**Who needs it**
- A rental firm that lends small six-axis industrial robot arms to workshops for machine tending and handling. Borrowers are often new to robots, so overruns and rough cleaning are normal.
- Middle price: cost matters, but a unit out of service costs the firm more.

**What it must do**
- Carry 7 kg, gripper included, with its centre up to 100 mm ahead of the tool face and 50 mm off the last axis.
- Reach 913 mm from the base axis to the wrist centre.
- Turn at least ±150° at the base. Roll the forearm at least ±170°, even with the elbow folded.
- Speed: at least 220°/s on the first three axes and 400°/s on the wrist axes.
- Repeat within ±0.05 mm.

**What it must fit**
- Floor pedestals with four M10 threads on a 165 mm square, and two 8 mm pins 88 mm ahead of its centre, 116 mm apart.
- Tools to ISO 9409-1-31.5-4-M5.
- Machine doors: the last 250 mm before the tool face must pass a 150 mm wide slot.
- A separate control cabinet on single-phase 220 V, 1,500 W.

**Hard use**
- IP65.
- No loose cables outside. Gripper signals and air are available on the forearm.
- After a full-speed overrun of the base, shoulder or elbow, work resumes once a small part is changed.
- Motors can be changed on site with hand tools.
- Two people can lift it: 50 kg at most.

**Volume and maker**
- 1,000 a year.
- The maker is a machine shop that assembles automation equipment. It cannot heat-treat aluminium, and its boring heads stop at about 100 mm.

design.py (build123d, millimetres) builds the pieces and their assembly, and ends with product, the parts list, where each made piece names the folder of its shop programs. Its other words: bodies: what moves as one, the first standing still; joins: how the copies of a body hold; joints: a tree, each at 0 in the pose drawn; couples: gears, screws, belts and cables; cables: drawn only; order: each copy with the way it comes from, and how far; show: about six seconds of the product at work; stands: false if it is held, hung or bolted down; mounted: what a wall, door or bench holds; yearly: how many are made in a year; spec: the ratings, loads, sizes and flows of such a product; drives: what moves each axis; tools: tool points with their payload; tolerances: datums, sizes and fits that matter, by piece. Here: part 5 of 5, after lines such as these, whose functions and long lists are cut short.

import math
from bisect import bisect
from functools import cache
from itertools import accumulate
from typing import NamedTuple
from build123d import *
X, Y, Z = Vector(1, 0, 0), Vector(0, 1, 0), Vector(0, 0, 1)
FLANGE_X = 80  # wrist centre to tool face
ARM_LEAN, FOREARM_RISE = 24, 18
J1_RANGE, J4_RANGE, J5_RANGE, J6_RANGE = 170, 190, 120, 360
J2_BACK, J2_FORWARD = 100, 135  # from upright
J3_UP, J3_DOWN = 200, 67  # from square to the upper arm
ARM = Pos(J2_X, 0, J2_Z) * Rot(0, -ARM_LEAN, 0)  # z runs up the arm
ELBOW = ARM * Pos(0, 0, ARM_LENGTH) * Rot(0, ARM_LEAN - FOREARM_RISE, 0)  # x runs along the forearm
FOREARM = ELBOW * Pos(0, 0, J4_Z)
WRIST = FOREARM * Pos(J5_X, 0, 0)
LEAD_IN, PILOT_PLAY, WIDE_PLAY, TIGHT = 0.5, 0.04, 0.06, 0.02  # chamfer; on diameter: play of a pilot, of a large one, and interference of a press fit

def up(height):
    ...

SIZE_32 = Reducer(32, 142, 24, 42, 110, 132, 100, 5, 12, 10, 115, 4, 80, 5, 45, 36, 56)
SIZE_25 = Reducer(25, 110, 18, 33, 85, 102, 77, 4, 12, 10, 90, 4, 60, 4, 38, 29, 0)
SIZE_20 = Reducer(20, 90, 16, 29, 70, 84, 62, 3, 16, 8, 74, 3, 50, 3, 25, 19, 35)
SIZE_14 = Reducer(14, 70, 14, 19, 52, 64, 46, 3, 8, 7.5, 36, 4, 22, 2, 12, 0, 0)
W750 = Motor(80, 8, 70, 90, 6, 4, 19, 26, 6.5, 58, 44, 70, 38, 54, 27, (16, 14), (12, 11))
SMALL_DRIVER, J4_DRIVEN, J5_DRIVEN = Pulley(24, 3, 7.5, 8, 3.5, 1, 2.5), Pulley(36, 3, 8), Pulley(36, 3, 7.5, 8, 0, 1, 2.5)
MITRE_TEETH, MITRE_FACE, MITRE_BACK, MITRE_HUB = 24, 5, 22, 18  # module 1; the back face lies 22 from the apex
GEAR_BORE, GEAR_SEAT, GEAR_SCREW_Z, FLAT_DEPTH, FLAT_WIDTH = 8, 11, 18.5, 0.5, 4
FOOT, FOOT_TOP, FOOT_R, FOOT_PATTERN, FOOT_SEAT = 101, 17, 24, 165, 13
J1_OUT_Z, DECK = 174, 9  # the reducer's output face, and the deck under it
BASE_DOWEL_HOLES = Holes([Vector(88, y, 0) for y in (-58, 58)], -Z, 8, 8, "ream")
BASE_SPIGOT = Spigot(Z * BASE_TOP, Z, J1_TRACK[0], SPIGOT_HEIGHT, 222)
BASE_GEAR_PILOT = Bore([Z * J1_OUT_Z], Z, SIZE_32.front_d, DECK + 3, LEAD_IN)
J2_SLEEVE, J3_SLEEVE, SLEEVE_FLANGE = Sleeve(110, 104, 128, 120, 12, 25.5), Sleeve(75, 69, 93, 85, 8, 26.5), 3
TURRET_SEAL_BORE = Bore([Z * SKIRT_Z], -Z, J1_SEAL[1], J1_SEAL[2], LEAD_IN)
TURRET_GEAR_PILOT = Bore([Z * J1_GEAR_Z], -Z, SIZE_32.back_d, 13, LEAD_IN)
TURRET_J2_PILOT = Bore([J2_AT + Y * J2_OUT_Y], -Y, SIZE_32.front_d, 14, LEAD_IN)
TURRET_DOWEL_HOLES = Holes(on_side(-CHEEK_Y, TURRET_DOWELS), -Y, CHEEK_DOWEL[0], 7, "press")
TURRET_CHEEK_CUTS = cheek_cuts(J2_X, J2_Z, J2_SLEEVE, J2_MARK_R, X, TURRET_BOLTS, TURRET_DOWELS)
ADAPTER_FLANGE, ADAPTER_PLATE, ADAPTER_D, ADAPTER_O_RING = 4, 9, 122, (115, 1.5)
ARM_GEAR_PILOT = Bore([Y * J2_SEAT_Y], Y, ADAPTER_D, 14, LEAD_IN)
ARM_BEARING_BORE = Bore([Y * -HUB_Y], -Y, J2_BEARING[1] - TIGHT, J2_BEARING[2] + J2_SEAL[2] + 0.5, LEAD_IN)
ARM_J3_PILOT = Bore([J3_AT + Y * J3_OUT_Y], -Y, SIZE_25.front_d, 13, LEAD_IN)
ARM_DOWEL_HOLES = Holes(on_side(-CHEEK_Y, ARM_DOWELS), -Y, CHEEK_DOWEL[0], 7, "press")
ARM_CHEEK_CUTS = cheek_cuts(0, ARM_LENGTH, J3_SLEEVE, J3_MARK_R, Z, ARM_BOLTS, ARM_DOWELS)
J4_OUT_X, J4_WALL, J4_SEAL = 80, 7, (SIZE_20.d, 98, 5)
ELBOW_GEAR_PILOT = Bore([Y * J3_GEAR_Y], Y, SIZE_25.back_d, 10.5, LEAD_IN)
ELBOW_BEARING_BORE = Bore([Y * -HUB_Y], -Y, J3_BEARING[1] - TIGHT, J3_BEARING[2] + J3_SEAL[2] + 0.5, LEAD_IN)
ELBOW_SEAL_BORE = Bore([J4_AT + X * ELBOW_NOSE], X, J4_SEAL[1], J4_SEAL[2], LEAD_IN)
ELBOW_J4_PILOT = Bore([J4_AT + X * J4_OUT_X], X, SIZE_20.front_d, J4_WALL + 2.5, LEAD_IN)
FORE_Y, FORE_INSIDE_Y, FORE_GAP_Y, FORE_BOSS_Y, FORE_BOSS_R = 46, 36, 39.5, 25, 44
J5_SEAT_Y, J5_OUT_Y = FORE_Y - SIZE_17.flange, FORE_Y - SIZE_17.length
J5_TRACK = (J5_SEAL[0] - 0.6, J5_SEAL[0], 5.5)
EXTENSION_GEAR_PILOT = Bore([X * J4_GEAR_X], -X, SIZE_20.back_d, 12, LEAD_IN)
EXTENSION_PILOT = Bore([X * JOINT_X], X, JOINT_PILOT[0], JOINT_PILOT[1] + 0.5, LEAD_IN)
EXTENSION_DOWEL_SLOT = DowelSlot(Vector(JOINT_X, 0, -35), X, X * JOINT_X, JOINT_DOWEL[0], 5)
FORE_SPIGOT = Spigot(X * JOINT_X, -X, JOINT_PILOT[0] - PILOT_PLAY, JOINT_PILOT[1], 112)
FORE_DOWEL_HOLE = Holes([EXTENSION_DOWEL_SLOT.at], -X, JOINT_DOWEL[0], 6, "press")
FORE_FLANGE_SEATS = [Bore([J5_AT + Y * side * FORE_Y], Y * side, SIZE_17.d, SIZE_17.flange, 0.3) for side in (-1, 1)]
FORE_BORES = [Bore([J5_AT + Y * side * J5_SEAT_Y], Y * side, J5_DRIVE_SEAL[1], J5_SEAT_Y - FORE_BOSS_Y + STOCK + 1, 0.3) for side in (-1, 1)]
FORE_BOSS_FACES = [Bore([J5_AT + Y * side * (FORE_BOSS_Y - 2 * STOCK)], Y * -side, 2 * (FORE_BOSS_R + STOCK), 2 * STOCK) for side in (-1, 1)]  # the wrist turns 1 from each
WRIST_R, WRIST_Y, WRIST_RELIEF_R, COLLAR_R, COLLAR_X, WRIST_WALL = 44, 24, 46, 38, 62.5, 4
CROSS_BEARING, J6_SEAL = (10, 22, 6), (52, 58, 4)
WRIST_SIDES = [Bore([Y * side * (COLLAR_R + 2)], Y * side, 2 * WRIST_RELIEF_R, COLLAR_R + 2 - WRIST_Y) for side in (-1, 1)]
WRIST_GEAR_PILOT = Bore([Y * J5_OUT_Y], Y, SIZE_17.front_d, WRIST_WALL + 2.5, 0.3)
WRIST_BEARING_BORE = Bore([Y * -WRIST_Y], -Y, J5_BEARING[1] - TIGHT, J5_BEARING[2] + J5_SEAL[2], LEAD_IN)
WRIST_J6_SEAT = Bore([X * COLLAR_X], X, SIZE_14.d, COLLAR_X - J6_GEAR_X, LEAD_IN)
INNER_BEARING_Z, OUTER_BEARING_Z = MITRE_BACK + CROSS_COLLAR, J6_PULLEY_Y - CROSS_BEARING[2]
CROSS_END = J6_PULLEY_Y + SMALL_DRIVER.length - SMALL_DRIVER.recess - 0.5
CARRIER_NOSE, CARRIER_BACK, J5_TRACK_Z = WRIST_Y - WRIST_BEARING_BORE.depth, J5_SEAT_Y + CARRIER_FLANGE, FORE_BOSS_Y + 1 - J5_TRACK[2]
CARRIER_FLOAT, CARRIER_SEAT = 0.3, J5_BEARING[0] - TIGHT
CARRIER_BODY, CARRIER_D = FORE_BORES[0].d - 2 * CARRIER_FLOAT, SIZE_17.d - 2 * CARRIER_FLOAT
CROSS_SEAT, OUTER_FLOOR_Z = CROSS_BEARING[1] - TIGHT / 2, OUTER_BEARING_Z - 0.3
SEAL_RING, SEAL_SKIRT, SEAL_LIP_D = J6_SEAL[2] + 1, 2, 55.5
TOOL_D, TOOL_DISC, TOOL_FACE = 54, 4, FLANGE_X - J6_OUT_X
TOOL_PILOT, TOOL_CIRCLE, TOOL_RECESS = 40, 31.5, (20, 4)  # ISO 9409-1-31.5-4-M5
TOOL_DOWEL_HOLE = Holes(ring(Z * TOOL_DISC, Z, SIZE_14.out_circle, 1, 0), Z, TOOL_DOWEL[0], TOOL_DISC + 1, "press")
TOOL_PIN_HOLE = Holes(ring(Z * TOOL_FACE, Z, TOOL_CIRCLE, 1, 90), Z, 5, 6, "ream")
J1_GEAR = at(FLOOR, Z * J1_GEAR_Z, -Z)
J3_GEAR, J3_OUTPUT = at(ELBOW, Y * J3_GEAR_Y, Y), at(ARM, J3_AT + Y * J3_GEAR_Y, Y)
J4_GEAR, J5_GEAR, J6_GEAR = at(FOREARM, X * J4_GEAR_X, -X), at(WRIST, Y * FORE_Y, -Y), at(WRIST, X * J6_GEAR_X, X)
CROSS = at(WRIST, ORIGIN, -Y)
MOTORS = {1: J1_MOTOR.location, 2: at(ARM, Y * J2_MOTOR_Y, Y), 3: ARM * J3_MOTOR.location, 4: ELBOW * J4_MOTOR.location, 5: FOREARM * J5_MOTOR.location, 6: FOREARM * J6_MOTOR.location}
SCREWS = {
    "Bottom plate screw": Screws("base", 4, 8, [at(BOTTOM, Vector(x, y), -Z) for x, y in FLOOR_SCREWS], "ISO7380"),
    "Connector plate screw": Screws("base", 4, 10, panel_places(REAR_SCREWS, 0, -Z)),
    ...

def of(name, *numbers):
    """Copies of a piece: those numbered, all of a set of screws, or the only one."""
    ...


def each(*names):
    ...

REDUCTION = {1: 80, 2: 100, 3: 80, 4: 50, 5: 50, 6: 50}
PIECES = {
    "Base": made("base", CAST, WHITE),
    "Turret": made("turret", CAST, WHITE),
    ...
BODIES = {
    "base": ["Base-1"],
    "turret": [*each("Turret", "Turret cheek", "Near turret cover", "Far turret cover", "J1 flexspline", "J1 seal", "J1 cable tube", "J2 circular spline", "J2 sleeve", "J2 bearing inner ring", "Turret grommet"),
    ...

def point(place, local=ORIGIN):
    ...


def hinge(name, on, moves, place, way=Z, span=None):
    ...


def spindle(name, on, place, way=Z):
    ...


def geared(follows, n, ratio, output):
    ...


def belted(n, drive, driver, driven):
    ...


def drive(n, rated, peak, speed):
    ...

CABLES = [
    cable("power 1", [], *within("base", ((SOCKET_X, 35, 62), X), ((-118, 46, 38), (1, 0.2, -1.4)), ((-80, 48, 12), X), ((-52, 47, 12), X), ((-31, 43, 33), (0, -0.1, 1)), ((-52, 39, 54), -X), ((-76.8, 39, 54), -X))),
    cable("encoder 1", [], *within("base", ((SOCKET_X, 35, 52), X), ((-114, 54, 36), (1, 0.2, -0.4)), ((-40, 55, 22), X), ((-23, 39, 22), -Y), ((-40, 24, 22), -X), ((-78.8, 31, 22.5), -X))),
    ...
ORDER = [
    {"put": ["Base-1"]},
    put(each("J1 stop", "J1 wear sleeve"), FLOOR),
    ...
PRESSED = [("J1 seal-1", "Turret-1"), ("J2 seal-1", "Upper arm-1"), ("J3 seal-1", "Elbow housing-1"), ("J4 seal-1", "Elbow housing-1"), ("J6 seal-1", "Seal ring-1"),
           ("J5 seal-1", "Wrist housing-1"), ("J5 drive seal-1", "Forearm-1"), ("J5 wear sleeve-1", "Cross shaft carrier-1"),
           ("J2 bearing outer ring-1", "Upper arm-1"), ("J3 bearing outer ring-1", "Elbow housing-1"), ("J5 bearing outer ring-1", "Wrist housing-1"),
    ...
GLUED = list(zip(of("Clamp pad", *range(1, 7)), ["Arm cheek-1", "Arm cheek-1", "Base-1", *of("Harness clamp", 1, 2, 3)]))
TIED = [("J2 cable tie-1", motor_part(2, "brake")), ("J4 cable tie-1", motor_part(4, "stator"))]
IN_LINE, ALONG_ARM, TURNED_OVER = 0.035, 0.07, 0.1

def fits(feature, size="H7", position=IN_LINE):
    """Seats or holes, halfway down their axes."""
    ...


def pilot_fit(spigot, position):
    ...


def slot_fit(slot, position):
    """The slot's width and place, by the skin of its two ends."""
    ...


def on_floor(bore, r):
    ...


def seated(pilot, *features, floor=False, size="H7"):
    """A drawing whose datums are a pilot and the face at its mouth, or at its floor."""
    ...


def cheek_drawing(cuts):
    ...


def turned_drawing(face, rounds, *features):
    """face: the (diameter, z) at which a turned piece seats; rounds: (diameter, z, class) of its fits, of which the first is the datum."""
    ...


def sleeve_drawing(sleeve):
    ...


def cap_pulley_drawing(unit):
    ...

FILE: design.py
TOLERANCES = {
    "Base": seated(BASE_GEAR_PILOT, pilot_fit(BASE_SPIGOT, ALONG_ARM), *fits(BASE_DOWEL_HOLES, position=TURNED_OVER)),
    "Turret": seated(TURRET_J2_PILOT, *fits(TURRET_DOWEL_HOLES), *fits(TURRET_GEAR_PILOT, position=TURNED_OVER), *fits(TURRET_SEAL_BORE, "H8", TURNED_OVER)),
    "Turret cheek": cheek_drawing(TURRET_CHEEK_CUTS),
    # The J2 seats are too large for a boring head and are milled. What their zone of 0.07 lets the bearing wander, the fork's spring takes with under 1 kN.
    "Upper arm": seated(ARM_GEAR_PILOT, *fits(ARM_BEARING_BORE, "JS7", ALONG_ARM), *fits(ARM_J3_PILOT, position=ALONG_ARM), *fits(ARM_DOWEL_HOLES, position=ALONG_ARM)),
    "Arm cheek": cheek_drawing(ARM_CHEEK_CUTS),
    "Elbow housing": seated(ELBOW_GEAR_PILOT, *fits(ELBOW_BEARING_BORE, "JS7"), *fits(ELBOW_J4_PILOT, position=TURNED_OVER), *fits(ELBOW_SEAL_BORE, "H8", TURNED_OVER)),
    "Forearm extension": seated(EXTENSION_GEAR_PILOT, *fits(EXTENSION_PILOT, position=TURNED_OVER), *slot_fit(EXTENSION_DOWEL_SLOT, TURNED_OVER)),
    "Forearm": seated(FORE_FLANGE_SEATS[1], *fits(FORE_BORES[1], "H8"), *fits(FORE_BORES[0], "H9", TURNED_OVER), pilot_fit(FORE_SPIGOT, TURNED_OVER), *fits(FORE_DOWEL_HOLE, position=TURNED_OVER),
                      *({"at": on_floor(face, FORE_BOSS_R - 4), "place": 0.1} for face in FORE_BOSS_FACES), floor=True),
    "Wrist housing": seated(WRIST_GEAR_PILOT, *fits(WRIST_BEARING_BORE, "JS7"), *fits(WRIST_J6_SEAT, position=ALONG_ARM), *({"at": on_floor(side, 35), "place": 0.1} for side in WRIST_SIDES)),
    "J2 sleeve": sleeve_drawing(J2_SLEEVE),
    "J3 sleeve": sleeve_drawing(J3_SLEEVE),
    "J2 motor adapter": turned_drawing((ADAPTER_D + 2, ADAPTER_PLATE), [(ADAPTER_D - WIDE_PLAY, ADAPTER_PLATE / 2, "js7"), (W750.pilot, ADAPTER_PLATE / 2, "H7"), (SIZE_32.back_d, ADAPTER_PLATE + 1, "H7")]),
    "J1 pulley": cap_pulley_drawing(SIZE_32),
    "J3 pulley": cap_pulley_drawing(SIZE_25),
    "J4 pulley": turned_drawing((SIZE_20.shaft_d + 3, 0), [(SIZE_20.shaft_d, J4_DRIVEN.width, "H7")]),
    "Cross shaft carrier": turned_drawing((CARRIER_BODY + 4, J5_SEAT_Y), [(CARRIER_SEAT, CARRIER_NOSE + 4, "h6"), (J5_TRACK[0], WRIST_Y, "h7"), *((CROSS_SEAT, z + 3, "JS7") for z in (INNER_BEARING_Z, OUTER_BEARING_Z))]),
    "Cross shaft": turned_drawing((CROSS_BEARING[0] + 1.5, INNER_BEARING_Z), [(CROSS_BEARING[0], OUTER_BEARING_Z, "js6"), *((GEAR_BORE - 0.02, z, "js7") for z in (MITRE_BACK - 8, CROSS_END - 1))]),
    "Seal ring": turned_drawing((SIZE_14.flange_circle, 0), [(SIZE_14.d, -SEAL_SKIRT / 2, "H7"), (J6_SEAL[1], J6_SEAL[2] / 2, "H8")]),
    # ISO 9409-1 asks h8 of the pilot's 40, which is js8 on the size as drawn.
    "Tool flange": turned_drawing((SIZE_14.front_d + 3, 0), [(SIZE_14.front_d, SIZE_14.front / 2, "H7"), (TOOL_PILOT - 0.02, TOOL_FACE - 2, "js8"), (TOOL_RECESS[0], TOOL_FACE - 2, "H7")],
                                  *fits(TOOL_PIN_HOLE, position=ALONG_ARM), *fits(TOOL_DOWEL_HOLE)),
}

product = {
    "name": "Six-axis industrial robot arm, 7 kg payload, 913 mm reach",
    "yearly": 1000,
    "pieces": PIECES,
    "bodies": {body: copies + each(*(name for name, screws in SCREWS.items() if screws.body == body)) for body, copies in BODIES.items()},
    # Machined joint faces are bolted up on liquid gasket, and thread lock seals the reducers' and the sleeves' screws; neither is drawn or listed
    "joins": [*([*pair, "press"] for pair in PRESSED), *([*pair, "glue"] for pair in GLUED), *([*pair, "tie"] for pair in TIED), ["Encoder battery-1", "Cell clip-1", "clamp"]],
    "joints": [
        hinge("J1", "base", "turret", up(J1_OUT_Z), Z, (-J1_RANGE, J1_RANGE)),
        hinge("J2", "turret", "upper arm", ARM, Y, (ARM_LEAN - J2_BACK, ARM_LEAN + J2_FORWARD)),
        hinge("J3", "upper arm", "elbow", ELBOW, Y, (FOREARM_RISE - ARM_LEAN - J3_UP, FOREARM_RISE - ARM_LEAN + J3_DOWN)),
        hinge("J4", "elbow", "forearm", FOREARM * Pos(J4_OUT_X, 0), X, (-J4_RANGE, J4_RANGE)),
        hinge("J5", "forearm", "wrist", WRIST, Y, (-J5_RANGE, J5_RANGE)),
        hinge("J6", "wrist", "flange", J6_GEAR, Z, (-J6_RANGE, J6_RANGE)),
        spindle("J1 input", "base", J1_GEAR, -Z),
        spindle("J1 motor", "base", MOTORS[1]),
        spindle("J2 motor", "upper arm", MOTORS[2]),
        spindle("J3 input", "upper arm", J3_GEAR),
        spindle("J3 motor", "upper arm", MOTORS[3]),
        spindle("J4 input", "elbow", J4_GEAR, -Z),
        spindle("J4 motor", "elbow", MOTORS[4]),
        spindle("J5 input", "forearm", J5_GEAR, -Z),
        spindle("J5 motor", "forearm", MOTORS[5]),
        spindle("J6 input", "wrist", J6_GEAR),
        # The cross shaft's bearings sit in the forearm; it is counted from the wrist, whose gear it meshes with
        spindle("cross shaft", "wrist", CROSS * up(INNER_BEARING_Z)),
        spindle("J6 motor", "forearm", MOTORS[6]),
    ],
    # A strain wave gear turns its flexspline backward by its ratio, or its circular spline forward by one more.
    "couples": [
        geared("J1 input", 1, -REDUCTION[1], "flexspline"),
        geared("J2 motor", 2, -REDUCTION[2] - 1, "circular spline"),
        geared("J3 input", 3, -REDUCTION[3], "flexspline"),
        geared("J4 input", 4, -REDUCTION[4], "flexspline"),
        geared("J5 input", 5, REDUCTION[5] + 1, "circular spline"),
        geared("J6 input", 6, REDUCTION[6] + 1, "circular spline"),
        {"follows": "cross shaft", "drive": "J6 input", "ratio": -1, "between": of("Mitre gear", 1, 2)},
        belted(1, "J1 input", "J1 motor pulley-1", "J1 pulley-1"),
        belted(3, "J3 input", "J3 motor pulley-1", "J3 pulley-1"),
        belted(4, "J4 input", "Small pulley-1", "J4 pulley-1"),
        belted(5, "J5 input", "Small pulley-2", "J5 pulley-1"),
        belted(6, "cross shaft", "Small pulley-3", "J6 pulley-1"),
    ],
    # Top speeds take 4,300 to 5,750 rpm of the motors. J6's rating is the moment that it may hold; in a steady run its reducer carries 7 N m
    "drives": [drive(1, 150, 350, 300), drive(2, 170, 400, 255), drive(3, 80, 170, 320), drive(4, 16.6, 40, 450), drive(5, 16.6, 40, 450), {**drive(6, 9.4, 23, 720), "with": "J5"}],
    "tools": [{"on": "Tool flange-1", "at": point(WRIST, X * FLANGE_X), "payload_kg": 7}],
    "cables": CABLES,
    "order": ORDER,
    "show": [
        {"move": {"J1": -70, "J2": 55, "J3": -5, "J5": 60}, "seconds": 1.2},
        {"move": {"J2": 80, "J3": -5, "J5": 35, "J6": 90}, "seconds": 0.8},
        {"move": {"J2": 35, "J3": 0, "J5": 75}, "seconds": 0.8},
        {"move": {"J1": 105, "J2": 40, "J3": -25, "J4": 90, "J5": -55, "J6": -180}, "seconds": 1.6},
        {"move": {"J2": 65, "J3": -60, "J6": -270}, "seconds": 0.8},
        {"move": {"J1": 0, "J2": 0, "J3": 0, "J4": 0, "J5": 0, "J6": 0}, "seconds": 1.4},
    ],
    "tolerances": TOLERANCES,
    "stands": False,
    "mounted": ["Base-1"],
    "spec": {"grams": 38000, "ip": 65, "volts": 220, "watts": 1500, "mates": [["Base-1", f"holes {FOOT_PATTERN}"], ["Tool flange-1", f"PCD {TOOL_CIRCLE}"]]},
}
